Small and medium steel fabricators build gates, machine frames and stair parts in short runs. Measuring and squaring each one on trestles takes longer than welding it. They need a 3D modular welding table: a flat top and sides with a regular grid of holes, and a set of pieces that locate parts, stand them square or at an angle, and hold them down. Locating pieces must lock without anyone reaching under the table. One welder sets up by hand. The table stands indoors amid spatter and grinding dust, and carries the welding current back to the earth lead.

The maker is a general fabricator with cutting, bending, welding, turning, milling up to large portal work, grinding and painting. Suppliers nearby cast, forge, mould, heat treat and plate.

| Need | Target or limit |
|---|---|
| Yearly volume | 200 tables with sets |
| Largest frame, laid flat | 2600 x 1200 mm |
| Footprint | at most 3300 x 1700 mm |
| Working height | 800 to 1000 mm |
| Floor | 30 mm out of level over the table; local slope 1 in 25 |
| Load spread over the top | 2000 kg |
| Mass with set | at most 1200 kg |
| Fittings customers own | 28 mm system: bores 28.00 to 28.15 mm, pitch 100 ± 0.05 mm |
| Lowest fixing point on the sides | at least 130 mm below the top |
| Locating pieces locked at once | at least 10 places |
| Hold-down | at least 10 points, 3000 N each, 120 mm reach from its fixing point, work up to 350 mm high |
| Hand force for this | at most 100 N |
| Hold-down life | 25,000 full-force uses |
| Square upright support | at least 250 mm high |
| Round tube held | 20 to 90 mm |
| Factory cost with set | at most €6,500 |

## Design

## What the frame and the floor ask for

A 2600 x 1200 frame needs a border for clamps. A top of 3000 x 1500 leaves 200 mm at the ends and 150 mm along the sides, and both sizes are whole multiples of the 100 mm pitch.

With 2000 kg of work and about 1000 kg of table, the floor carries 29.4 kN. The clamps set the other load case: I design for 3500 N at a reach of 135 mm, which puts 472 Nm into one bore.

## A thin top on many ribs

The 28 mm system usually has 25 mm plate. My top and sides have 5.46 m² of metal left after boring, so 10 mm more thickness would add 5.46 x 0.010 x 7850 = 430 kg and break the 1200 kg limit. I take 15 mm plate and support it with ribs.

A single 100 mm grid leaves wide gaps between fixing points. A second grid, shifted 50 mm both ways, gives 856 bores in the top and puts rows 50 mm apart. Each bore has a 1 mm chamfer in front and a 2 mm chamfer behind, so the strip between two rows is 18 mm wide underneath. A 10 mm rib fits there with 4 mm to spare on each side. Six cross ribs stand at most 600 mm apart, and two long ribs are halved into them. Scallops beside the bores break the welds and keep them away from the bolts.

A 5 mm bottom plate would stiffen the box against twist, but it adds about 177 kg and shuts off the underside. The box stays open.

The sides are 200 mm high, with bore rows 50, 100 and 150 mm below the top.

Hardened plate resists spatter and clamp marks better. With 1122 bores to machine, the cost aim speaks for S355, but the clamps' load on the bore rims overrules it. Top and sides are S690QL, which costs more to buy and bore; the ribs and seats are S355. The top is oiled, not painted, because it carries the welding current.

## Six legs, and what the middle pair carries

Four corner legs would be simpler to level, but the free span would be 2760 mm. A middle pair halves it, and sag goes with the fourth power of span, so it falls at least sixteen times. The price is uneven sharing. A box that bends over three pairs of unyielding legs puts up to 57% of a spread load on the middle pair: 29.4 x 0.57 / 2 = 8.4 kN a leg.

The legs are 80 x 4 mm square tube in mild steel, each bolted by four M12 screws to an 18 mm seat welded into the box. An M30 foot screws into a 25 mm end plate. Its sole is flat out to 50 mm diameter, then rises 1.5 mm over the next 25 mm of radius, which is 1 in 17. On a 1 in 25 floor it therefore bears 25 mm from the axis and not at its rim. The 24.9 mm tenon of the stem then sees 8400 x 25 / 1516 + 8400 / 487 = about 156 N/mm², against 345 yield for bar of this thickness. An M24 stem, with a tenon of 19.9 mm, would see about 300 and leave only 345 / 300 = 1.15 to yield.

## Locking from above

A plain bolt needs a nut held under the table. Instead, the bolt has three 12 mm balls in a 27.95 mm shank. Turning its head drives a cone between them, and they spread from 27.6 to as much as 35 mm across. They bear on the 2 mm chamfer behind the bore and pull the collar down. An O-ring squeezed about 13% in the bore keeps the body from spinning.

This works only over a short grip, 29.1 to 31 mm. So every bolted accessory is 15 mm thick like the table, and one bolt serves all. The set has twelve. Customers' own fittings 25 mm thick make 40 mm with the top, 9 mm too much for this bolt, so four more have a shank 10 mm longer.

## Locating on the grid, between it and off it

Small and large stops have slots for positions between bores. An eccentric disc covers 25 to 75 mm from its bolt, one whole row spacing. A flat angle gives a corner. Four brackets, two of each hand, stand 300 mm high. A protractor pivots on one bolt and is locked by a second through an arc slot of 100 mm radius. Two vee blocks drop into bores to hold tube.

## Clamps that hold by jamming

A screw long enough for 350 mm work would need that much thread. I use an arm that slides on a 14 x 28 mm post, with a short M16 spindle for the last part. Under load the arm cocks and jams; with an eye 24 mm high this needs friction of only 24 / (2 x 135) = 0.09. Dry steel gives about 0.15, so no spring or catch is needed. Oiled steel may give barely 0.1, so the post must be kept dry; if it still slips, the eye must be made lower.

At 3500 N the post bends at about 290 N/mm². Post, spigot and arm are 42CrMo4, hardened. The post is welded into a bevelled socket in its spigot, with a throat of 6 mm and a stress near 130 N/mm². A one-piece clamp body would mean a forging almost 500 mm long or much cutting; bar and a turned spigot cost less.

The spindle needs 5.6 Nm in its thread and 1.9 Nm at its ball, with friction 0.15. That is 75 N on the bar at 100 mm.

## Making 200 a year

- **Box:** plates are laser cut with stock, welded and stress relieved. The furnace stays at least 30 °C below the heat at which the mill tempered the S690QL, or the plate would soften. Then the faces are milled and the bores made on a portal mill, so welding cannot shift the grid.
- **Stops and angle plates:** laser cut, then milled. Brackets and protractor are welded and stress relieved before milling.
- **Round pieces:** turned. Feet and clamp pads are zinc plated; bolts and spindles are blackened.
- **Clamp arm:** 2400 a year pay for a forging die. It asks for 5° draft and a parting line on the middle plane.
- **Bought:** M12 screws and washers, M30 lock nuts, spring pins, O-rings and balls.

## Order of assembly

The top lies face down. Cross ribs go on, then long ribs, aprons and seats. The box is welded from the middle outward, relieved and machined. Legs are welded and coated, bolted on, and then fitted with feet and nuts. Each bolt gets its screw, pin and balls, is staked over the balls, and gets its O-ring last. In each clamp the post is welded to the spigot before the arm slides on; the pin, spindle, pad and bar follow.

## Check against the brief

- **Frame and footprint:** met, 3000 x 1500 mm.
- **Working height:** met, 887 to 927 mm over the foot travel.
- **Floor:** met, 40 mm of travel and a 1 in 17 sole.
- **Load:** met: about 156 N/mm² in the worst foot leaves 345 / 156 = 2.2 to yield. The feet must be levelled after every move, or the sharing changes. Each leg is rated for 7000 N of load, but that makes 42 kN on six only if they share it evenly.
- **Mass:** met, about 1000 kg.
- **28 mm system:** bore size and pitch to be measured on the first table. Spigots fit. Fittings 25 mm thick need a bolt of 40 mm grip; the four long bolts take 39.1 to 41 mm.
- **Side fixing:** met, 150 mm.
- **Locking places:** met, 12 bolts for the set's own pieces, against 10. Milling a welded box flat changes the plate's thickness, so the ball seats must be cut to depth from the milled face to keep the grip within 29.1 to 31 mm.
- **Hold-down points, reach and height:** met, 12 clamps, 135 mm, and over 375 mm.
- **Hold-down force:** to be tested. The bore is the weak link: its cylindrical land is only 12 mm long, and I estimate 490 N/mm² at the rim at 3500 N. That is the price of the thin top. Even 3000 N gives about 420, which would mark S355. S690QL yields at 690 N/mm² and leaves 690 / 490 = 1.4 at 3500 N.
- **Hand force:** 75 N by calculation; to be tested.
- **Hold-down life:** to be tested; the post's weld is estimated at 40,000 uses. 42CrMo4 cracks beside a cold weld, so it must be preheated and cooled slowly.
- **Upright support:** met, 300 mm.
- **Tube:** met; the vee takes up to about 100 mm, and a 20 mm tube still stands 6.5 mm above the block for the clamp.
- **Cost:** not costed. Thin plate, an open box, stock tube and one accessory thickness serve it. S690QL and the long bolts work against it and must be costed in.
- **Yearly volume:** not shown. 200 x 1122 = 224,400 bores a year; their hours on the portal mill must be worked out before release.
- **Welding current, spatter and dust:** the box is bare steel welded together, and an earth clamp can grip a side's lower edge; a fixed terminal isn't in the model yet. Bolts and spindles are to be tested in grinding dust.

design.py (build123d, millimetres) builds the pieces and their assembly, and ends with product, the parts list, where each made piece names the folder of its shop programs. Its other words: bodies: what moves as one, the first standing still; joins: how the copies of a body hold; joints: a tree, each at 0 in the pose drawn; stops: copies that meet at the end of a range; followers: pushed along until they touch; order: each copy with the way it comes from, and how far; show: about six seconds of the product at work; carries: the load of its use; yearly: how many are made in a year; spec: the ratings, loads, sizes and flows of such a product.

FILE: design.py
"""3D modular welding table, 3000 x 1500, 28 mm hole system, with its 49-piece clamping set."""
from math import cos, hypot, radians, sin, sqrt, tan

from build123d import *


YEARLY = 200
LEG_LOAD, CLAMP_FORCE = 7000, 3500  # newtons

BORE, PITCH, PLATE, SINK = 28, 100, 15, 1
BALL_SEAT = 2  # the chamfer behind each bore and slot, on which a bolt's balls bear
STEP, MARGIN = PITCH / 2, PITCH / 4
SHANK = BORE - 0.05  # weld bolt 28

# Box
LENGTH, WIDTH, HEIGHT, APRON, EDGE = 3000, 1500, 890, 200, 2
INNER_L, INNER_W, DEPTH = LENGTH - 2 * PLATE, WIDTH - 2 * PLATE, APRON - PLATE
UNDERSIDE = HEIGHT - APRON
LINE = 0.5  # depth of the engraved grid lines
RIB, RIB_PLAY, RIB_SNIPE, SEAT, SEAT_LAP = 10, 1, 12, 18, 15
RIB_H = DEPTH - SEAT
SCALLOP = 8  # breaks a rib's weld beside each bore, clear of the bolts' balls
CROSS_RIBS, LONG_RIBS = (-1275, -675, -125, 125, 675, 1275), (-275, 275)  # between rows of bores
WINDOW, CROSS_WINDOWS, LONG_WINDOWS = (340, 75), (-500, 0, 500), (-975, -400, 400, 975)

# Legs
LEG, LEG_WALL, LEG_R, LEG_LENGTH, LEG_INSET = 80, 4, 8, 640, 120
LEG_X, LEG_Y = LENGTH / 2 - LEG_INSET, WIDTH / 2 - LEG_INSET
SEAT_IN, SEAT_OUT = CROSS_RIBS[-1] - SEAT_LAP - LEG_X, LEG_INSET - PLATE
HEAD_PLATE, HEAD_T, SCREW_SQUARE, LEG_SCREW, SCREW_HOLE, WASHER = 150, 10, 114, 12, 13.5, 2.5
END_T, END_PLAY = 25, 1
LEG_END = UNDERSIDE - HEAD_T - LEG_LENGTH
FOOT_D, FOOT_RIM, FOOT_CONE, FOOT_H, FOOT_BOSS, FOOT_FLATS = 100, 8, 10, 22, 54, 46
SOLE, CROWN = 50, 1.5  # on a sloping floor the crowned pad still bears near its stem
STEM, STEM_PITCH, STEM_LENGTH = 30, 3.5, 85  # M30
TENON, TENON_PLAY, TENON_LENGTH, WELD_RECESS = 25, 0.1, 19, 39
NUT_H, FOOT_TRAVEL = 15, 40
NUT_GAP = LEG_END - NUT_H - FOOT_H

# Stops and angles
SMALL_STOP, LARGE_STOP, FLAT_ANGLE, CORNER = 150, 225, 200, 3
ECCENTRIC, THROW = 100, 25
SWING = PITCH + MARGIN  # rim round an arc slot
ANGLE_H, ANGLE_W, ANGLE_FOOT, SLANT = 300, 75, STEP + SWING, 30
UPRIGHT_W, UPRIGHT_H, UPRIGHT_R = 150, 225, 10
TICK_STEP, TICK_W, TICK_DEPTH, TICK_SHORT, TICK_LONG = 5, 0.5, 0.3, 5, 9
PRISM_D, PRISM_H, VEE, VEE_DEPTH = 58, 42, 120, 15

# Clamps: heights above the table
COLLAR_D, COLLAR_H = 40, 12
SPIGOT, SOCKET, WELD_BEVEL = 25, 5, 4
POST_T, POST_W, POST_R, POST_TOP = 14, 28, 4, 465
PIN, PIN_WALL, STOP_PIN, STOP_PIN_AT = 4, 0.8, 20, (5, 450)  # ISO 8752 spring pin, in a drilled hole
REACH, EYE_PLAY, DRAFT, FORGE_R = 135, 0.15, 5, 2
EYE_W, EYE_LOW, EYE_TOP = 28, 46, 70  # the eye bears over its whole height, and jams on the post from a friction of 0.09
EYE = [(-42, EYE_LOW), (30, EYE_LOW), (30, EYE_TOP), (-2, EYE_TOP), (-42, 55)]
BEAM_W, BEAM = 18, [(17, 47), (REACH, 58), (REACH, 76), (34, 74), (17, 67)]
BOSS_D, BOSS_LOW, BOSS_TOP = 26, 55, 80
LIP_ROOM = (17, 5)  # keeps the pad's lip out of the thread
THREAD, LEAD, ROOT, RELIEF = 16, 2, 13, 4  # M16, on spindles and bolt screws
TIP_BALL, TIP_Z, TIP_NECK, TIP_NECK_TOP = 12, 11, 8, 17
KNOB_D, KNOB_LOW, KNOB_TOP = 18, 112, 135
BAR_D, BAR_HOLE, BAR_LENGTH, BAR_HEAD, BAR_Z, BAR_OUT = 8, 8.2, 125, (10, 3), 124, 15
PAD_D, PAD_RIM, PAD_HUB, PAD_CONE = 34, 3, 20, 10
PAD_NECK, PAD_SOCKET, PAD_BEND, PAD_H, PAD_CRIMP = 15, 12.2, 12.5, 15.5, 1.3
PAD_SEAT, PAD_TILT = 118, 9  # the ball bears in a drill's cone
PAD_FLOOR = TIP_Z - TIP_BALL / 2 / sin(radians(PAD_SEAT / 2))
ARM_DROP = COLLAR_H - EYE_LOW  # the bead of the post's weld stops it a little sooner
ARM_LIFT = STOP_PIN_AT[1] - PIN / 2 - EYE_TOP + POST_T / 2 * tan(radians(DRAFT))

# Ball-lock bolts: heights above the table, standing on their heads
GRIP_D, GRIP_H, STROKE, SHOULDER, BOLT_H = 40, 20, 8, 50, 95  # both grips are knurled and drawn plain
BODY_LOW = GRIP_H + STROKE
BALLS, BALL, BALL_HOLE, BALL_MOUTH, BALL_LIP, FIRST_BALL = 3, 12, 12.2, 11.4, 13.5, 45
BALL_Z = SHOULDER + 2 * PLATE + 3.1  # the balls bear in the middle of their seat, and on its face from a grip of 29.1 to 31
NOSE, CONE_LOW, CONE_TOP = 4, BALL_Z - 11.2, BALL_Z - 2.2
CONE_SLOPE = (ROOT - NOSE) / 2 / (CONE_TOP - CONE_LOW)
BALL_PLAY = 0.2  # backed off, the balls lie loose inside the shank
BALL_IN = NOSE / 2 - CONE_SLOPE * (BALL_Z - CONE_TOP) + BALL / 2 * hypot(1, CONE_SLOPE) + BALL_PLAY
BALL_TRAVEL = BALL_LIP - sqrt(BALL ** 2 - BALL_MOUTH ** 2) / 2 - BALL_IN
NECK_LOW, LAND_D, LAND_LOW, LAND_TOP, THREAD_TOP = 22, 18, 36, 39, 63
CHAMBER_D, CHAMBER_TOP, TAPPED_TOP = 18.5, 48, 75
RETAINER, RETAINER_IN = 12, 7
KEY, KEY_DEPTH, KEY_PILOT = 10, 10, (10.2, 12)  # hexagon key 10
RING_BORE, RING_CORD = 23.47, 2.62  # O-ring AS568-119, which grips the table's bore
RING_GROOVE, RING_Z = 3.3, SHOULDER + 1.5 * PLATE
LONGER = 10  # added to the shank of a long bolt, for fittings 25 thick

# The set as it is laid out on the top
CLAMPS = [(-1300 + i * PITCH, 250 - 2 * j * PITCH) for j in range(3) for i in range(4)]
BOLTS = [(-770 + 55 * i, 565 - 55 * j) for i in range(4) for j in range(4)]
SHORT_BOLTS = 12  # the rest are long
PRISMS = [(-300 + i * PITCH, 250) for i in range(2)]
STOPS_Y = 550
SMALL_STOPS = [(240 + 70 * i, STOPS_Y) for i in range(6)]
LARGE_STOPS = [(710 + 80 * i, STOPS_Y) for i in range(6)]
FLAT_ANGLE_AT, ECCENTRIC_AT, PROTRACTOR_AT = (55, 540), (820, 235), (90, -50)
PROTRACTOR_PUSH = [-930, 1200]  # from the clamps to the far end
ANGLES_Y, ANGLES = -550, [(695, 1), (800, 1), (1100, -1), (1205, -1)]  # the gusset's outer face, the hand

UP = (Align.CENTER, Align.CENTER, Align.MIN)
DOWN = (Align.CENTER, Align.CENTER, Align.MAX)


def grids(length, width):
    """Columns and rows of the square grid, and of the one that lies between its bores."""
    return [(length // PITCH - k, width // PITCH - k) for k in (0, 1)]


def lines(length):
    return [i * PITCH - length / 2 for i in range(1, length // PITCH)]


def turned(points):
    """A solid of revolution about z from (radius, height) points."""
    with BuildPart() as p:
        with BuildSketch(Plane.XZ):
            Polygon(*points, align=None)
        revolve(axis=Axis.Z)
    return p.part


def bores(length, width):
    """The diagonal grid of bores, chamfered on both sides."""
    r = BORE / 2
    bore = turned([(0, 0), (r + BALL_SEAT, 0), (r, BALL_SEAT), (r, PLATE - SINK), (r + SINK, PLATE), (0, PLATE)])
    return [at * Rot(Z=45) * bore for n, m in grids(length, width) for at in GridLocations(PITCH, PITCH, n, m)]


def make_top_plate():
    """It lies between the long aprons; top and aprons are milled flat and square on the welded box."""
    grid = bores(LENGTH, WIDTH)
    with BuildPart() as p:
        Box(LENGTH, INNER_W, PLATE, align=UP)
        chamfer(p.edges().filter_by(Axis.Y).group_by(Axis.Z)[-1], EDGE)
        for plane, size in (Plane.XZ, LENGTH), (Plane.YZ, WIDTH):
            with BuildSketch(plane), Locations([(u, PLATE) for u in lines(size)]):
                RegularPolygon(LINE, 4)
            extrude(amount=LENGTH, both=True, mode=Mode.SUBTRACT)
        add(grid, mode=Mode.SUBTRACT)
    return p.part


def make_long_apron():
    """Its upper edge lies flush beside the top plate."""
    grid = bores(LENGTH, APRON)
    with BuildPart() as p:
        Box(LENGTH, APRON, PLATE, align=UP)
        chamfer([e for e in p.edges() if e.center().Z > EDGE], EDGE)
        with BuildSketch(), Locations([(x, APRON / 2) for x in lines(LENGTH)]):
            RegularPolygon(LINE, 4)
        extrude(amount=PLATE, mode=Mode.SUBTRACT)
        add(grid, mode=Mode.SUBTRACT)
    return p.part


def make_short_apron():
    grid = bores(WIDTH, APRON)
    with BuildPart() as p:
        with Locations((0, -PLATE / 2)):
            Box(INNER_W, DEPTH, PLATE, align=UP)
        chamfer(p.edges().group_by(Axis.Z)[-1].sort_by(Axis.Y)[0], EDGE)
        add(grid, mode=Mode.SUBTRACT)
    return p.part


def rib(length, windows, crossings, side):
    """A windowed rib, halved at each crossing, scalloped beside the bores and sniped to clear the apron's weld."""
    with BuildPart() as p:
        with BuildSketch() as s:
            Rectangle(length, RIB_H)
            chamfer(s.vertices().group_by(Axis.Y)[-1], RIB_SNIPE)
            with Locations([(x, 0) for x in windows]):
                SlotOverall(*WINDOW, mode=Mode.SUBTRACT)
            with Locations((0, RIB_H / 2)), GridLocations(STEP, 0, int(length // STEP), 1):
                Circle(SCALLOP, mode=Mode.SUBTRACT)
            with Locations((0, (RIB_H - APRON) / 2 + PLATE)), GridLocations(length, STEP, 2, 3):
                Circle(SCALLOP, mode=Mode.SUBTRACT)
            with Locations([(x + RIB_PLAY / 2, side * RIB_H / 2) for x in crossings]):  # one flank locates
                Rectangle(RIB + RIB_PLAY, RIB_H + RIB_PLAY, mode=Mode.SUBTRACT)
        extrude(amount=RIB)
    return p.part


def make_cross_rib():
    return rib(INNER_W, CROSS_WINDOWS, LONG_RIBS, -1)


def make_long_rib():
    return rib(INNER_L, LONG_WINDOWS, CROSS_RIBS, 1)


def seat(left, right):
    """A tapped plate round the leg's axis, with an apron at +y; the cross ribs stand on it."""
    with BuildPart() as p:
        with Locations((left, SEAT_IN)):
            Box(right - left, SEAT_OUT - SEAT_IN, SEAT, align=Align.MIN)
        with GridLocations(SCREW_SQUARE, SCREW_SQUARE, 2, 2):
            Hole(LEG_SCREW / 2)
    return p.part


def make_corner_seat():
    return seat(SEAT_IN, SEAT_OUT)


def make_middle_seat():
    return seat(CROSS_RIBS[2] - SEAT_LAP, CROSS_RIBS[3] + SEAT_LAP)


def make_leg_tube():
    with BuildPart() as p:
        with BuildSketch():
            RectangleRounded(LEG, LEG, LEG_R)
            offset(amount=-LEG_WALL, mode=Mode.SUBTRACT)
        extrude(amount=LEG_LENGTH)
    return p.part


def make_head_plate():
    with BuildPart() as p:
        with BuildSketch():
            RectangleRounded(HEAD_PLATE, HEAD_PLATE, LEG_R)
        extrude(amount=HEAD_T)
        with GridLocations(SCREW_SQUARE, SCREW_SQUARE, 2, 2):
            Hole(SCREW_HOLE / 2)
        Hole(SCREW_HOLE / 2)  # vents the tube
    return p.part


def make_end_plate():
    """Welded against two walls of the tube, then tapped on the tube's axis."""
    side = LEG - 2 * LEG_WALL - END_PLAY
    with BuildPart() as p:
        with BuildSketch(), Locations((END_PLAY / 2, END_PLAY / 2)):
            RectangleRounded(side, side, LEG_R - LEG_WALL + END_PLAY)
        extrude(amount=END_T)
        Hole(STEM / 2)
    return p.part


def make_foot_pad():
    r, recess = FOOT_D / 2, FOOT_H - TENON_LENGTH
    with BuildPart() as p:
        with BuildSketch(Plane.XZ):
            Polygon((WELD_RECESS / 2, 0), (SOLE / 2, 0), (r, CROWN), (r, FOOT_RIM - 2), (r - 2, FOOT_RIM),
                    (FOOT_BOSS / 2, FOOT_CONE), (FOOT_BOSS / 2, FOOT_H), (TENON / 2, FOOT_H),
                    (TENON / 2, recess), (WELD_RECESS / 2, recess), align=None)
        revolve(axis=Axis.Z)
        with Locations((0, 0, FOOT_CONE)), GridLocations(0, FOOT_FLATS + FOOT_BOSS, 1, 2):
            Box(FOOT_BOSS, FOOT_BOSS, FOOT_H, align=UP, mode=Mode.SUBTRACT)  # spanner 46
    return p.part


def make_foot_stem():
    """Threaded down to the pad: the thread runs out over the tenon."""
    r, tenon = STEM / 2, (TENON - TENON_PLAY) / 2
    return turned([(0, -TENON_LENGTH), (tenon - 1, -TENON_LENGTH), (tenon, 1 - TENON_LENGTH), (tenon, 0),
                   (r, 0), (r, STEM_LENGTH - 2), (r - 2, STEM_LENGTH), (0, STEM_LENGTH)])


def slot(start, end):
    """Cuts a slot for the bolts into the open sketch."""
    return SlotCenterPoint((Vector(start) + Vector(end)) / 2, end, BORE, mode=Mode.SUBTRACT)


def sink(plate):
    """Chamfers the bores and slots of the open plate: a lead-in for the bolts' rings, and behind it the seat for their balls."""
    for side, size in (-1, SINK), (0, BALL_SEAT):
        chamfer(plate.faces().sort_by(Axis.Z)[side].inner_wires().edges(), size)


def stop(length, slot_length, holes=()):
    with BuildPart() as p:
        with BuildSketch():
            with Locations((length / 2 - MARGIN, 0)):
                RectangleRounded(length, STEP, CORNER)
            slot((0, 0), (slot_length, 0))
            for x in holes:
                with Locations((x, 0)):
                    Circle(BORE / 2, mode=Mode.SUBTRACT)
        extrude(amount=PLATE)
        sink(p)
    return p.part


def make_small_stop():
    return stop(SMALL_STOP, SMALL_STOP - STEP)


def make_large_stop():
    return stop(LARGE_STOP, LARGE_STOP - PITCH, [LARGE_STOP - STEP])


def make_flat_angle():
    with BuildPart() as p:
        with BuildSketch() as s:
            with Locations((-MARGIN, -MARGIN)):
                Rectangle(FLAT_ANGLE, STEP, align=Align.MIN)
                Rectangle(STEP, FLAT_ANGLE, align=Align.MIN)
            fillet(s.vertices(), CORNER)
            Circle(BORE / 2, mode=Mode.SUBTRACT)
            slot((STEP, 0), (FLAT_ANGLE - STEP, 0))
            slot((0, STEP), (0, FLAT_ANGLE - STEP))
        extrude(amount=PLATE)
        sink(p)
    return p.part


def make_eccentric():
    with BuildPart() as p:
        Cylinder(ECCENTRIC / 2, PLATE, align=UP)
        chamfer(p.edges().filter_by(GeomType.CIRCLE), SINK)
        with Locations((0, -THROW)):
            Hole(BORE / 2)
        sink(p)
    return p.part


def make_prism():
    r, root, rise = SHANK / 2, PRISM_H - VEE_DEPTH, PRISM_D / tan(radians(VEE / 2))
    with BuildPart() as p:
        with BuildSketch(Plane.XZ):
            Polygon((0, -PLATE), (r - 1, -PLATE), (r, 1 - PLATE), (r, 0), (PRISM_D / 2, 0),
                    (PRISM_D / 2, PRISM_H), (0, PRISM_H), align=None)
        revolve(axis=Axis.Z)
        with BuildSketch(Plane.XZ):
            Polygon((0, root), (PRISM_D, root + rise), (-PRISM_D, root + rise), align=None)
        extrude(amount=PRISM_D, both=True, mode=Mode.SUBTRACT)
    return p.part


def ticks():
    """Angle and length of each line of the protractor's scale."""
    return [(a, TICK_SHORT if a % 15 else TICK_LONG) for a in range(0, 181, TICK_STEP)]


def make_protractor_base():
    with BuildPart() as p:
        with BuildSketch() as s:
            with BuildLine():
                Polyline((-SWING, 0), (-SWING, -STEP), (SWING, -STEP), (SWING, 0))
                CenterArc((0, 0), SWING, 0, 180)
            make_face()
            fillet(s.vertices().group_by(Axis.Y)[0], UPRIGHT_R)
            Circle(BORE / 2, mode=Mode.SUBTRACT)
            SlotArc(Edge.make_circle(PITCH, start_angle=0, end_angle=180), BORE, mode=Mode.SUBTRACT)
        extrude(amount=PLATE)
        sink(p)
        with BuildSketch(Plane.XY.offset(PLATE)):
            for angle, length in ticks():
                with PolarLocations(SWING, 1, angle):
                    Rectangle(2 * length, TICK_W)
        extrude(amount=-TICK_DEPTH, mode=Mode.SUBTRACT)
    return p.part


def make_protractor_upright():
    middle = (STEP + UPRIGHT_H - MARGIN) / 2
    with BuildPart() as p:
        with BuildSketch() as s:
            with Locations((0, PLATE)):
                Rectangle(UPRIGHT_W, UPRIGHT_H - PLATE, align=(Align.CENTER, Align.MIN))
            fillet(s.vertices().group_by(Axis.Y)[-1], UPRIGHT_R)
            slot((0, STEP), (0, UPRIGHT_H - MARGIN))
            with Locations((0, middle)), GridLocations(PITCH, STEP, 2, 4):
                Circle(BORE / 2, mode=Mode.SUBTRACT)
        extrude(amount=PLATE)
        sink(p)
    return p.part


def make_right_gusset():
    tangent = (STEP + SWING * cos(radians(SLANT)), STEP + SWING * sin(radians(SLANT)))
    with BuildPart() as p:
        with BuildSketch():
            with BuildLine():
                Polyline(tangent, (STEP, ANGLE_H), (0, ANGLE_H), (0, 0), (ANGLE_FOOT, 0), (ANGLE_FOOT, STEP))
                CenterArc((STEP, STEP), SWING, 0, SLANT)
            make_face()
            with Locations((STEP, STEP), (STEP, ANGLE_H - PITCH), (STEP, ANGLE_H - STEP)):
                Circle(BORE / 2, mode=Mode.SUBTRACT)
            with Locations((STEP, STEP)):
                SlotArc(Edge.make_circle(PITCH, start_angle=0, end_angle=90), BORE, mode=Mode.SUBTRACT)
        extrude(amount=PLATE)
        sink(p)
    return p.part


def make_left_gusset():
    return make_right_gusset().mirror(Plane.YZ)


def make_angle_back():
    with BuildPart() as p:
        with Locations(((ANGLE_W + PLATE) / 2, 0)):
            Box(ANGLE_W - PLATE, ANGLE_H, PLATE, align=UP)
        with Locations((STEP, 0)), GridLocations(0, STEP, 1, 5):
            Hole(BORE / 2)
        sink(p)
    return p.part


def make_angle_foot():
    """Its slot, 110 between centres, takes two bolts in one row of bores."""
    length = ANGLE_FOOT - PLATE
    travel = length / 2 - MARGIN
    with BuildPart() as p:
        with BuildSketch():
            with Locations(((ANGLE_W + PLATE) / 2, 0)):
                Rectangle(ANGLE_W - PLATE, length)
            slot((STEP, -travel), (STEP, travel))
        extrude(amount=PLATE)
        sink(p)
    return p.part


def make_clamp_spigot():
    """The post stands in a socket, whose bevel is welded full and capped with a fillet: a throat of 6 all round."""
    r, collar = SHANK / 2, COLLAR_D / 2
    with BuildPart() as p:
        with BuildSketch(Plane.XZ):
            Polygon((0, -SPIGOT), (r - 2, -SPIGOT), (r, 2 - SPIGOT), (r, 0), (collar, 0),
                    (collar, COLLAR_H - 0.5), (collar - 0.5, COLLAR_H), (0, COLLAR_H), align=None)
        revolve(axis=Axis.Z)
        with BuildSketch(Plane.XY.offset(COLLAR_H)):
            RectangleRounded(POST_T, POST_W, POST_R)
            offset(amount=EYE_PLAY)
        extrude(amount=-SOCKET, mode=Mode.SUBTRACT)
        chamfer(p.faces().sort_by(Axis.Z)[-1].inner_wires().edges(), WELD_BEVEL)
    return p.part


def make_clamp_post():
    with BuildPart() as p:
        with BuildSketch(Plane.XY.offset(COLLAR_H - SOCKET)):
            RectangleRounded(POST_T, POST_W, POST_R)
        extrude(amount=POST_TOP - COLLAR_H + SOCKET)
        with Locations(Plane.YZ), Locations(STOP_PIN_AT):
            Hole(PIN / 2)
    return p.part


def arm_forging():
    """Eye, beam and boss, parted on the middle plane."""
    with BuildPart() as p:
        for outline, width in (EYE, EYE_W), (BEAM, BEAM_W):
            with BuildSketch(Plane.YZ) as s:
                Polygon(*outline, align=None)
                fillet(s.vertices(), 2 * FORGE_R)
            half = extrude(amount=width / 2, taper=DRAFT, mode=Mode.PRIVATE)
            add(half.solid().fillet(FORGE_R, half.edges().group_by(Axis.X)[-1]))
        mirror(about=Plane.YZ)
        with Locations((0, REACH, BOSS_LOW)):
            Cylinder(BOSS_D / 2, BOSS_TOP - BOSS_LOW, align=UP)
    return p.part


def make_clamp_arm():
    forging = arm_forging()
    with BuildPart() as p:
        add(forging)
        with BuildSketch():
            RectangleRounded(POST_T, POST_W, POST_R)
            offset(amount=EYE_PLAY)  # lets the arm slide, and cock under load
        extrude(amount=BOSS_TOP, mode=Mode.SUBTRACT)
        with Locations((0, REACH, BOSS_LOW)):
            Hole(THREAD / 2)
            Cylinder(LIP_ROOM[0] / 2, LIP_ROOM[1], align=UP, mode=Mode.SUBTRACT)
    return p.part


def make_clamp_spindle():
    r, neck, knob, relief = THREAD / 2, TIP_NECK / 2, KNOB_D / 2, KNOB_LOW - RELIEF
    with BuildPart() as p:
        with BuildSketch(Plane.XZ):
            Polygon((0, TIP_Z), (neck, TIP_Z), (neck, TIP_NECK_TOP), (ROOT / 2, TIP_NECK_TOP),
                    (r, TIP_NECK_TOP + r - ROOT / 2), (r, relief), (ROOT / 2, relief), (ROOT / 2, KNOB_LOW),
                    (knob, KNOB_LOW), (knob, KNOB_TOP - 1), (knob - 1, KNOB_TOP), (0, KNOB_TOP), align=None)
        revolve(axis=Axis.Z)
        with Locations((0, 0, TIP_Z)):
            Sphere(TIP_BALL / 2)
        with Locations(Plane.XZ), Locations((0, BAR_Z)):
            Hole(BAR_HOLE / 2)
    return p.part


def make_tommy_bar():
    d, h = BAR_HEAD
    with BuildPart() as p:
        Cylinder(BAR_D / 2, BAR_LENGTH, align=UP)
        with Locations((0, 0, 0), (0, 0, BAR_LENGTH - h)):
            Cylinder(d / 2, h, align=UP)  # upset once the bar is through the spindle
    return p.part


def make_clamp_pad(crimp=PAD_CRIMP):
    neck, socket = PAD_NECK / 2, PAD_SOCKET / 2
    return turned([(0, 0), (PAD_D / 2, 0), (PAD_D / 2, PAD_RIM), (PAD_HUB / 2, PAD_CONE), (neck, PAD_CONE),
                   (neck, PAD_BEND), (neck - crimp, PAD_H), (socket - crimp, PAD_H), (socket, PAD_BEND),
                   (socket, PAD_FLOOR + socket / tan(radians(PAD_SEAT / 2))), (0, PAD_FLOOR)])


def make_bolt_body(mouth=BALL_MOUTH, longer=0):
    r, grip, core, top = SHANK / 2, GRIP_D / 2, (THREAD - LEAD) / 2, BOLT_H + longer
    with BuildPart() as p:
        with BuildSketch(Plane.XZ):
            Polygon((CHAMBER_D / 2, BODY_LOW), (grip - 1, BODY_LOW), (grip, BODY_LOW + 1), (grip, SHOULDER - 1),
                    (grip - 1, SHOULDER), (r, SHOULDER), (r, top - 2), (r - 2, top), (core, top),
                    (core, TAPPED_TOP), (THREAD / 2, TAPPED_TOP), (THREAD / 2, CHAMBER_TOP),
                    (CHAMBER_D / 2, CHAMBER_TOP), align=None)
            with Locations((RING_BORE / 2, RING_Z + longer)):
                Rectangle(RING_CORD, RING_GROOVE, align=(Align.MIN, Align.CENTER), mode=Mode.SUBTRACT)
        revolve(axis=Axis.Z)
        with Locations((0, 0, BALL_Z + longer)), PolarLocations(0, BALLS, FIRST_BALL), Locations(Plane.YZ):
            Cylinder(BALL_HOLE / 2, BALL_LIP, align=UP, mode=Mode.SUBTRACT)
            Cylinder(mouth / 2, grip, align=UP, mode=Mode.SUBTRACT)  # staked over the ball
        with Locations((0, 0, LAND_LOW - PIN / 2)), Locations(Plane.YZ):
            Cylinder(PIN / 2, grip, align=UP, mode=Mode.SUBTRACT)
    return p.part


def make_bolt_screw(longer=0):
    """Its cone drives the balls out; a pin in its neck keeps it in the body."""
    r, root, grip, land = THREAD / 2, ROOT / 2, GRIP_D / 2, LAND_D / 2
    with BuildPart() as p:
        with BuildSketch(Plane.XZ):
            Polygon((0, 0), (grip - 1, 0), (grip, 1), (grip, GRIP_H - 1), (grip - 1, GRIP_H), (land, GRIP_H),
                    (land, NECK_LOW), (root, NECK_LOW), (root, LAND_LOW), (land, LAND_LOW), (land, LAND_TOP),
                    (root, LAND_TOP), (root, LAND_TOP + RELIEF), (r, LAND_TOP + RELIEF), (r, THREAD_TOP - r + root),
                    (root, THREAD_TOP), (root, CONE_LOW + longer), (NOSE / 2, CONE_TOP + longer), (0, CONE_TOP + longer),
                    align=None)
        revolve(axis=Axis.Z)
        with BuildSketch():
            RegularPolygon(KEY / 2, 6, major_radius=False)
        extrude(amount=KEY_DEPTH, mode=Mode.SUBTRACT)
        Cylinder(KEY_PILOT[0] / 2, KEY_PILOT[1], align=UP, mode=Mode.SUBTRACT)
    return p.part


def make_long_bolt_body():
    return make_bolt_body(longer=LONGER)


def make_long_bolt_screw():
    return make_bolt_screw(longer=LONGER)


def make_leg_screw():
    """ISO 4762 M12 x 30."""
    with BuildPart() as p:
        Cylinder(LEG_SCREW / 2, 30, align=DOWN)
        Cylinder(9, LEG_SCREW, align=UP)
        with BuildSketch(Plane.XY.offset(LEG_SCREW)):
            RegularPolygon(KEY / 2, 6, major_radius=False)
        extrude(amount=-6.5, mode=Mode.SUBTRACT)
    return p.part


def make_washer():
    """ISO 7089 M12."""
    return turned([(6.5, 0), (12, 0), (12, WASHER), (6.5, WASHER)])


def make_lock_nut():
    """ISO 4035 M30."""
    with BuildPart() as p:
        with BuildSketch():
            RegularPolygon(FOOT_FLATS / 2, 6, major_radius=False)
        extrude(amount=NUT_H)
        Hole(STEM / 2)
    return p.part


def make_pin(length):
    with BuildPart() as p:
        Cylinder(PIN / 2, length, align=UP)
        Hole(PIN / 2 - PIN_WALL)  # slit, and 4.4 across until it is driven in
    return p.part


def make_ball():
    with BuildPart() as p:
        Sphere(BALL / 2)
    return p.part


def make_o_ring():
    with BuildPart() as p:
        Torus((RING_BORE + RING_CORD) / 2, RING_CORD / 2)
    return p.part


def copies(piece, places, own=Location()):
    return [place * own * piece for place in places]


def on_top(points, turn=0):
    return [Location((x, y, HEIGHT), turn) for x, y in points]


LEGS = [(LEG_X, LEG_Y, 0), (-LEG_X, LEG_Y, 90), (-LEG_X, -LEG_Y, 180), (LEG_X, -LEG_Y, 270), (0, LEG_Y, 0), (0, -LEG_Y, 180)]
BALL_WAYS = [Vector(1, 0).rotate(Axis.Z, FIRST_BALL + 360 / BALLS * i) for i in range(BALLS)]

if __name__ == "__main__":
    on_edge, both_sides, rib_z = Rot(X=90), [Rot(Z=0), Rot(Z=180)], UNDERSIDE + SEAT + RIB_H / 2
    across = Rot(Z=90) * on_edge
    legs = [Location((x, y, 0), turn) for x, y, turn in LEGS]
    screws = [leg * at * Pos(Z=UNDERSIDE - HEAD_T - WASHER) for leg in legs for at in GridLocations(SCREW_SQUARE, SCREW_SQUARE, 2, 2)]
    angles = on_top([(x, ANGLES_Y) for x, _ in ANGLES])
    hands = [Rot(Z=90 - 90 * hand) for _, hand in ANGLES]
    backs = [at * Pos(0, PLATE, ANGLE_H / 2) * on_edge * hand for at, hand in zip(angles, hands)]
    feet = [at * Pos(0, (ANGLE_FOOT + PLATE) / 2, PLATE) * Rot(X=180) * hand for at, hand in zip(angles, hands)]
    clamps, bolts, protractor = on_top(CLAMPS), on_top(BOLTS), on_top([PROTRACTOR_AT])
    shanks = bolts[:SHORT_BOLTS] + [bolt * Pos(Z=LONGER) for bolt in bolts[SHORT_BOLTS:]]
    balls = [shank * Pos(way * BALL_IN) for shank in shanks for way in BALL_WAYS]
    assembly = Compound(children=[
        Pos(Z=HEIGHT - PLATE) * make_top_plate(),  # Top plate-1
        *copies(make_long_apron(), both_sides, Pos(0, -INNER_W / 2, HEIGHT - APRON / 2) * on_edge),  # Long apron
        *copies(make_short_apron(), both_sides, Pos(INNER_L / 2, 0, HEIGHT - APRON / 2) * across),  # Short apron
        *copies(make_cross_rib(), [Pos(x - RIB / 2, 0, rib_z) for x in CROSS_RIBS], across),  # Cross rib
        *copies(make_long_rib(), [Pos(0, y + RIB / 2, rib_z) for y in LONG_RIBS], on_edge),  # Long rib
        *copies(make_corner_seat(), legs[:4], Pos(Z=UNDERSIDE)),  # Corner seat
        *copies(make_middle_seat(), legs[4:], Pos(Z=UNDERSIDE)),  # Middle seat
        *copies(make_head_plate(), legs, Pos(Z=UNDERSIDE - HEAD_T)),  # Head plate
        *copies(make_leg_tube(), legs, Pos(Z=LEG_END)),  # Leg tube
        *copies(make_end_plate(), legs, Pos(Z=LEG_END)),  # End plate
        *copies(make_foot_pad(), legs),  # Foot pad
        *copies(make_foot_stem(), legs, Pos(Z=FOOT_H)),  # Foot stem
        *copies(make_lock_nut(), legs, Pos(Z=LEG_END - NUT_H)),  # Lock nut
        *copies(make_washer(), screws),  # Washer
        *copies(make_leg_screw(), screws, Rot(X=180)),  # Leg screw
        *copies(make_small_stop(), on_top(SMALL_STOPS, -90)),  # Small stop
        *copies(make_large_stop(), on_top(LARGE_STOPS, -90)),  # Large stop
        *copies(make_flat_angle(), on_top([FLAT_ANGLE_AT], 180)),  # Flat angle
        *copies(make_eccentric(), on_top([ECCENTRIC_AT])),  # Eccentric
        *copies(make_prism(), on_top(PRISMS)),  # Prism
        *copies(make_protractor_base(), protractor),  # Protractor base
        *copies(make_protractor_upright(), protractor, Pos(Y=PLATE - STEP) * on_edge),  # Protractor upright
        *copies(make_left_gusset(), angles[:2], Pos(X=PLATE) * Rot(Z=180) * across),  # Left gusset
        *copies(make_right_gusset(), angles[2:], Pos(X=-PLATE) * across),  # Right gusset
        *copies(make_angle_back(), backs),  # Angle back
        *copies(make_angle_foot(), feet),  # Angle foot
        *copies(make_clamp_spigot(), clamps),  # Clamp spigot
        *copies(make_clamp_post(), clamps),  # Clamp post
        *copies(make_pin(STOP_PIN), clamps, Pos(-STOP_PIN / 2, *STOP_PIN_AT) * Rot(Y=90)),  # Stop pin
        *copies(make_clamp_arm(), clamps),  # Clamp arm
        *copies(make_clamp_spindle(), clamps, Pos(Y=REACH)),  # Clamp spindle
        *copies(make_tommy_bar(), clamps, Pos(0, REACH + BAR_OUT, BAR_Z) * on_edge),  # Tommy bar
        *copies(make_clamp_pad(), clamps, Pos(Y=REACH)),  # Clamp pad
        *copies(make_bolt_screw(), bolts[:SHORT_BOLTS]),  # Bolt screw
        *copies(make_bolt_body(), bolts[:SHORT_BOLTS]),  # Bolt body
        *copies(make_long_bolt_screw(), bolts[SHORT_BOLTS:]),  # Long bolt screw
        *copies(make_long_bolt_body(), bolts[SHORT_BOLTS:]),  # Long bolt body
        *copies(make_pin(RETAINER), bolts, Pos(RETAINER_IN, 0, LAND_LOW - PIN / 2) * Rot(Y=90)),  # Retaining pin
        *copies(make_o_ring(), shanks, Pos(Z=RING_Z)),  # O-ring
        *copies(make_ball(), balls, Pos(Z=BALL_Z)),  # Ball
    ])


# How the pieces are joined, move and go together
X, Y, Z, BELOW = [1, 0, 0], [0, 1, 0], [0, 0, 1], [0, 0, -1]
bodies, joins, joints, stops, followers, order = {"table": []}, [], [], [], [], []


def every(piece, count):
    return [f"{piece}-{n + 1}" for n in range(count)]


def named(n, *pieces):
    return [f"{piece}-{n}" for piece in pieces]


def put(names, way, travel):
    return {"put": names, "from": way, "travel": travel}


def group(name, first, *steps):
    return {"group": name, "steps": [{"put": [first]}, *steps]}


def weld(these, those):
    joins.extend([a, b, "weld"] for a in these for b in those)  # MAG


def joint(name, members, kind, on, at, axis, **words):
    bodies[name] = members
    joints.append({"name": name, "type": kind, "on": on, "moves": name, "at": at, "axis": axis, **words})


def loose(name, members, at):
    joint(name, members, "slide", "table", [*at, HEIGHT], Z, range=[0, STEP], loose=True)  # it can be turned and moved too


def ends(name, *meetings):
    stops.extend({"joint": name, "at": at, "between": pair} for at, *pair in meetings)


TOP = "Top plate-1"
sides, short_sides = every("Long apron", 2), every("Short apron", 2)
cross_ribs, long_ribs = every("Cross rib", len(CROSS_RIBS)), every("Long rib", len(LONG_RIBS))
seats = every("Corner seat", 4) + every("Middle seat", 2)
weld([TOP], sides + short_sides + cross_ribs + long_ribs)  # stitches between the ribs' scallops
weld(sides + long_ribs, short_sides + cross_ribs)
order += [{"put": [TOP]}, put(cross_ribs, BELOW, APRON), put(long_ribs, BELOW, APRON),
          *[put([apron], way, STEP) for apron, way in zip(short_sides + sides, [X, [-1, 0, 0], [0, -1, 0], Y])],
          put(seats, BELOW, STEP)]

for n, (x, y, _) in enumerate(LEGS, 1):
    tube, head, end, pad, stem, nut = named(n, "Leg tube", "Head plate", "End plate", "Foot pad", "Foot stem", "Lock nut")
    weld([seats[n - 1]], [sides[y > 0]] + ([short_sides[x < 0], cross_ribs[0 if x < 0 else -1]] if x else cross_ribs[2:4]))
    weld([tube], [head, end])
    weld([pad], [stem])
    slack, travel = 360 * NUT_GAP / STEM_PITCH, 360 * FOOT_TRAVEL / STEM_PITCH
    joint(f"foot {n}", [pad, stem], "screw", "table", [x, y, LEG_END], Z, pitch=STEM_PITCH,
          range=[slack - travel, slack], after={f"lock nut {n}": -slack}, holds_by=[nut, end])  # beyond its travel it unscrews
    joint(f"lock nut {n}", [nut], "screw", f"foot {n}", [x, y, LEG_END], Z, pitch=STEM_PITCH,
          range=[-slack, travel - slack], after={f"foot {n}": slack - travel})
    order += [group(f"leg {n}", tube, put([head], Z, STEP), put([end], BELOW, STEP)), put([f"@leg {n}"], BELOW, STEP),
              *[put(every(piece, 4 * n)[-4:], BELOW, STEP) for piece in ("Washer", "Leg screw")],
              group(f"foot {n}", pad, put([stem], Z, STEP), put([nut], Z, PITCH)), put([f"@foot {n}"], BELOW, PITCH)]

lying = every("Small stop", len(SMALL_STOPS)) + every("Large stop", len(LARGE_STOPS)) + ["Flat angle-1", "Eccentric-1"]
joins += [[name, TOP, "rests"] for name in lying]
prisms = every("Prism", len(PRISMS))
for prism, at in zip(prisms, PRISMS):
    loose(prism.lower(), [prism], at)
base, upright = named(1, "Protractor base", "Protractor upright")
weld([base], [upright])
# It lies loose and can be pushed any way or lifted
joint("protractor", [base, upright], "slide", "table", [*PROTRACTOR_AT, HEIGHT], X, range=PROTRACTOR_PUSH, loose=True)
order += [put(lying + prisms, Z, STEP), group("protractor", base, put([upright], Z, STEP)), put(["@protractor"], Z, STEP)]

for n, gusset in enumerate(every("Left gusset", 2) + every("Right gusset", 2), 1):
    back, foot = named(n, "Angle back", "Angle foot")
    weld([gusset], [back, foot])
    weld([back], [foot])
    loose(f"angle {n}", [gusset, back, foot], (ANGLES[n - 1][0], ANGLES_Y))
    order += [group(f"angle {n}", gusset, put([back], [0, -1, 0], STEP), put([foot], BELOW, STEP)), put([f"@angle {n}"], Z, STEP)]

for n, (x, y) in enumerate(BOLTS, 1):
    screw, body, pin, ring = named(n, "Bolt screw", "Bolt body", "Retaining pin", "O-ring")
    ball_z, moves = HEIGHT + BALL_Z, n in (1, SHORT_BOLTS + 1)
    if n > SHORT_BOLTS:
        screw, body = named(n - SHORT_BOLTS, "Long bolt screw", "Long bolt body")
        ball_z += LONGER
    its_balls, tight = every("Ball", BALLS * n)[-BALLS:], -360 * STROKE / LEAD
    joins.append([pin, body, "press"])
    loose(f"stand {n}", [screw] if moves else [screw, body, pin, ring, *its_balls], (x, y))
    if moves:  # the first of each length; the screws and balls of the others move as these do
        joint(f"bolt {n}", [body, pin, ring], "screw", f"stand {n}", [x, y, HEIGHT + SHOULDER], Z, pitch=LEAD, range=[tight, 0])
        ends(f"bolt {n}", (0, pin, screw), (tight, body, screw))
        for ball, way in zip(its_balls, BALL_WAYS):
            joint(ball.lower(), [ball], "slide", f"bolt {n}", Vector(x, y, ball_z) + way * BALL_IN, way,
                  range=[-BALL_PLAY, BALL_TRAVEL])
            ends(ball.lower(), (-BALL_PLAY, ball, screw), (BALL_TRAVEL, ball, body))
            followers.append({"joint": ball.lower(), "between": [ball, screw], "pushed": True})
    order += [group(f"bolt {n}", body, put([screw], BELOW, PITCH), put([pin], X, MARGIN),
                    *[put([ball], way, MARGIN) for ball, way in zip(its_balls, BALL_WAYS)], put([ring], Z, STEP)),
              put([f"@bolt {n}"], Z, PITCH)]

down, up = 360 * (BOSS_TOP - KNOB_LOW) / LEAD, 360 * (BOSS_LOW - PAD_CONE) / LEAD
bar_in = KNOB_D / 2 + BAR_HEAD[1] - BAR_OUT
bar_out = bar_in + BAR_LENGTH - KNOB_D - 2 * BAR_HEAD[1]
for n, (x, y) in enumerate(CLAMPS, 1):
    spigot, post, pin, arm, spindle, bar, pad = named(
        n, "Clamp spigot", "Clamp post", "Stop pin", "Clamp arm", "Clamp spindle", "Tommy bar", "Clamp pad")
    free = 158 if (x, y - 2 * PITCH) in CLAMPS else 238  # until it meets another clamp; alone it turns all round
    swing = [way * (30 if (x - way * PITCH, y) in CLAMPS else free) for way in (-1, 1)]
    weld([spigot], [post])
    joins.append([pin, post, "press"])
    joint(f"post {n}", [spigot, post, pin], "hinge", "table", [x, y, HEIGHT], Z, range=swing, lifts_off=True)
    joint(f"arm {n}", [arm], "slide", f"post {n}", [x, y, HEIGHT + EYE_LOW], Z, range=[ARM_DROP, ARM_LIFT], holds_by=[arm, post],
          after={f"spindle {n}": 360 * (1 - ARM_DROP / LEAD)})
    ends(f"arm {n}", (ARM_DROP, arm, spigot), (ARM_LIFT, arm, pin))
    joint(f"spindle {n}", [spindle], "screw", f"arm {n}", [x, y + REACH, HEIGHT + BOSS_TOP], Z, pitch=LEAD, range=[down, up],
          after={f"arm {n}": STEP, f"post {n}": 20, f"bar {n}": (bar_in + bar_out) / 2})  # the bar clears the other clamps
    joint(f"bar {n}", [bar], "slide", f"spindle {n}", [x, y + REACH, HEIGHT + BAR_Z], Y, range=[bar_in, bar_out],
          after={f"post {n}": 10} if (x, y + 2 * PITCH) in CLAMPS else {})
    joint(f"pad {n}", [pad], "ball", f"spindle {n}", [x, y + REACH, HEIGHT + TIP_Z], Z, range=[-PAD_TILT, PAD_TILT],
          after={f"arm {n}": PAD_RIM})  # it turns all round
    ends(f"spindle {n}", (down, spindle, arm), (up, pad, arm))
    ends(f"bar {n}", (bar_in, bar, spindle), (bar_out, bar, spindle))
    order += [group(f"clamp {n}", spigot, put([post], Z, STEP), put([arm], Z, POST_TOP), put([pin], X, MARGIN),
                    put([spindle], Z, PITCH), put([pad], BELOW, MARGIN), put([bar], Y, BAR_LENGTH)),
              put([f"@clamp {n}"], Z, POST_TOP)]

S690, S355, S235, ALLOY = "structural steel S690QL", "structural steel S355", "mild steel S235", "alloy steel 42CrMo4"
MADE = [
    (S690, "steel", ["Top plate", "Long apron", "Short apron"]),
    (S355, "steel", ["Cross rib", "Long rib", "Corner seat", "Middle seat",
                     "Prism", "Protractor base", "Protractor upright"]),
    (S235, "#0a4fa8 paint", ["Leg tube", "Head plate", "End plate"]),
    (S355, "zinc steel", ["Foot pad", "Foot stem", "Clamp pad"]),
    (S355, "blackened steel", ["Small stop", "Large stop", "Flat angle", "Eccentric", "Left gusset", "Right gusset",
                               "Angle back", "Angle foot"]),
    ("steel C45", "blackened steel", ["Tommy bar"]),
    (ALLOY, "zinc steel", ["Clamp spigot", "Clamp post", "Clamp arm"]),
    (ALLOY, "blackened steel", ["Clamp spindle", "Bolt body", "Bolt screw", "Long bolt body", "Long bolt screw"]),
]
pieces = {name: {"folder": name.lower().replace(" ", "_"), "material": material, "finish": finish}
          for material, finish, names in MADE for name in names}
for name in "Tommy bar", "Clamp pad", "Bolt body", "Long bolt body":
    pieces[name]["set"] = True
for name, male, d, pitch, y, low, high in [
        ("Foot stem", True, STEM, STEM_PITCH, 0, 0, STEM_LENGTH),
        ("End plate", False, STEM, STEM_PITCH, 0, 0, END_T),
        ("Clamp spindle", True, THREAD, LEAD, 0, TIP_NECK_TOP, KNOB_LOW - RELIEF),
        ("Clamp arm", False, THREAD, LEAD, REACH, BOSS_LOW + LIP_ROOM[1], BOSS_TOP),
        ("Bolt screw", True, THREAD, LEAD, 0, LAND_TOP + RELIEF, THREAD_TOP),
        ("Long bolt screw", True, THREAD, LEAD, 0, LAND_TOP + RELIEF, THREAD_TOP),
        ("Long bolt body", False, THREAD, LEAD, 0, CHAMBER_TOP, TAPPED_TOP),
        ("Bolt body", False, THREAD, LEAD, 0, CHAMBER_TOP, TAPPED_TOP)]:
    pieces[name]["threads"] = [{"male": male, "d": d, "pitch": pitch, "from": [0, y, low], "to": [0, y, high]}]

product = {
    "name": "3D modular welding table",
    "yearly": YEARLY,
    "pieces": {
        **pieces,
        "Leg screw": {"bought": "ISO4762 M12x30"},
        "Washer": {"bought": "ISO7089 M12"},
        "Lock nut": {"bought": "ISO4035 M30"},
        "Stop pin": {"bought": f"spring pin ISO 8752 {PIN} x {STOP_PIN}", "material": "spring steel", "finish": "blackened steel"},
        "Retaining pin": {"bought": f"spring pin ISO 8752 {PIN} x {RETAINER}", "material": "spring steel", "finish": "blackened steel"},
        "O-ring": {"bought": f"ORING {RING_BORE}x{RING_CORD}", "material": "rubber NBR"},
        "Ball": {"bought": f"BALL {BALL}"},
    },
    "bodies": bodies, "joins": joins, "joints": joints, "stops": stops, "followers": followers, "order": order,
    "show": [
        {"move": {"protractor": PROTRACTOR_PUSH[0], "arm 8": 250}, "seconds": 1.3},
        {"move": {"post 8": -110, "bar 8": (bar_in + bar_out) / 2}, "seconds": 1},
        {"move": {"arm 8": PLATE, "spindle 8": 360}, "seconds": 1},
        {"move": {"spindle 8": 0, "bolt 1": -360 * STROKE / LEAD}, "seconds": 1.5},
    ],
    "carries": [{"on": [TOP], "newtons": LEG_LOAD * len(LEGS)}],
    "spec": {
        "size": [LENGTH, WIDTH, HEIGHT + POST_TOP],
        "grams": 1_000_000,
        "work": [{"drive": "spindle 8", "by": "hand", "out": "spindle 8", "travel": up - down, "newtons": CLAMP_FORCE}],
        "loads": [{"on": "Clamp pad-8", "newtons": CLAMP_FORCE, "way": Z}],
        "mates": [[TOP, "weld table 28", [STEP, -5 * PITCH, HEIGHT], Z],
                  [sides[0], "weld table 28", [STEP, -WIDTH / 2, HEIGHT - STEP], [0, -1, 0]],
                  ["Bolt body-1", "weld bolt 28"]],
    },
}
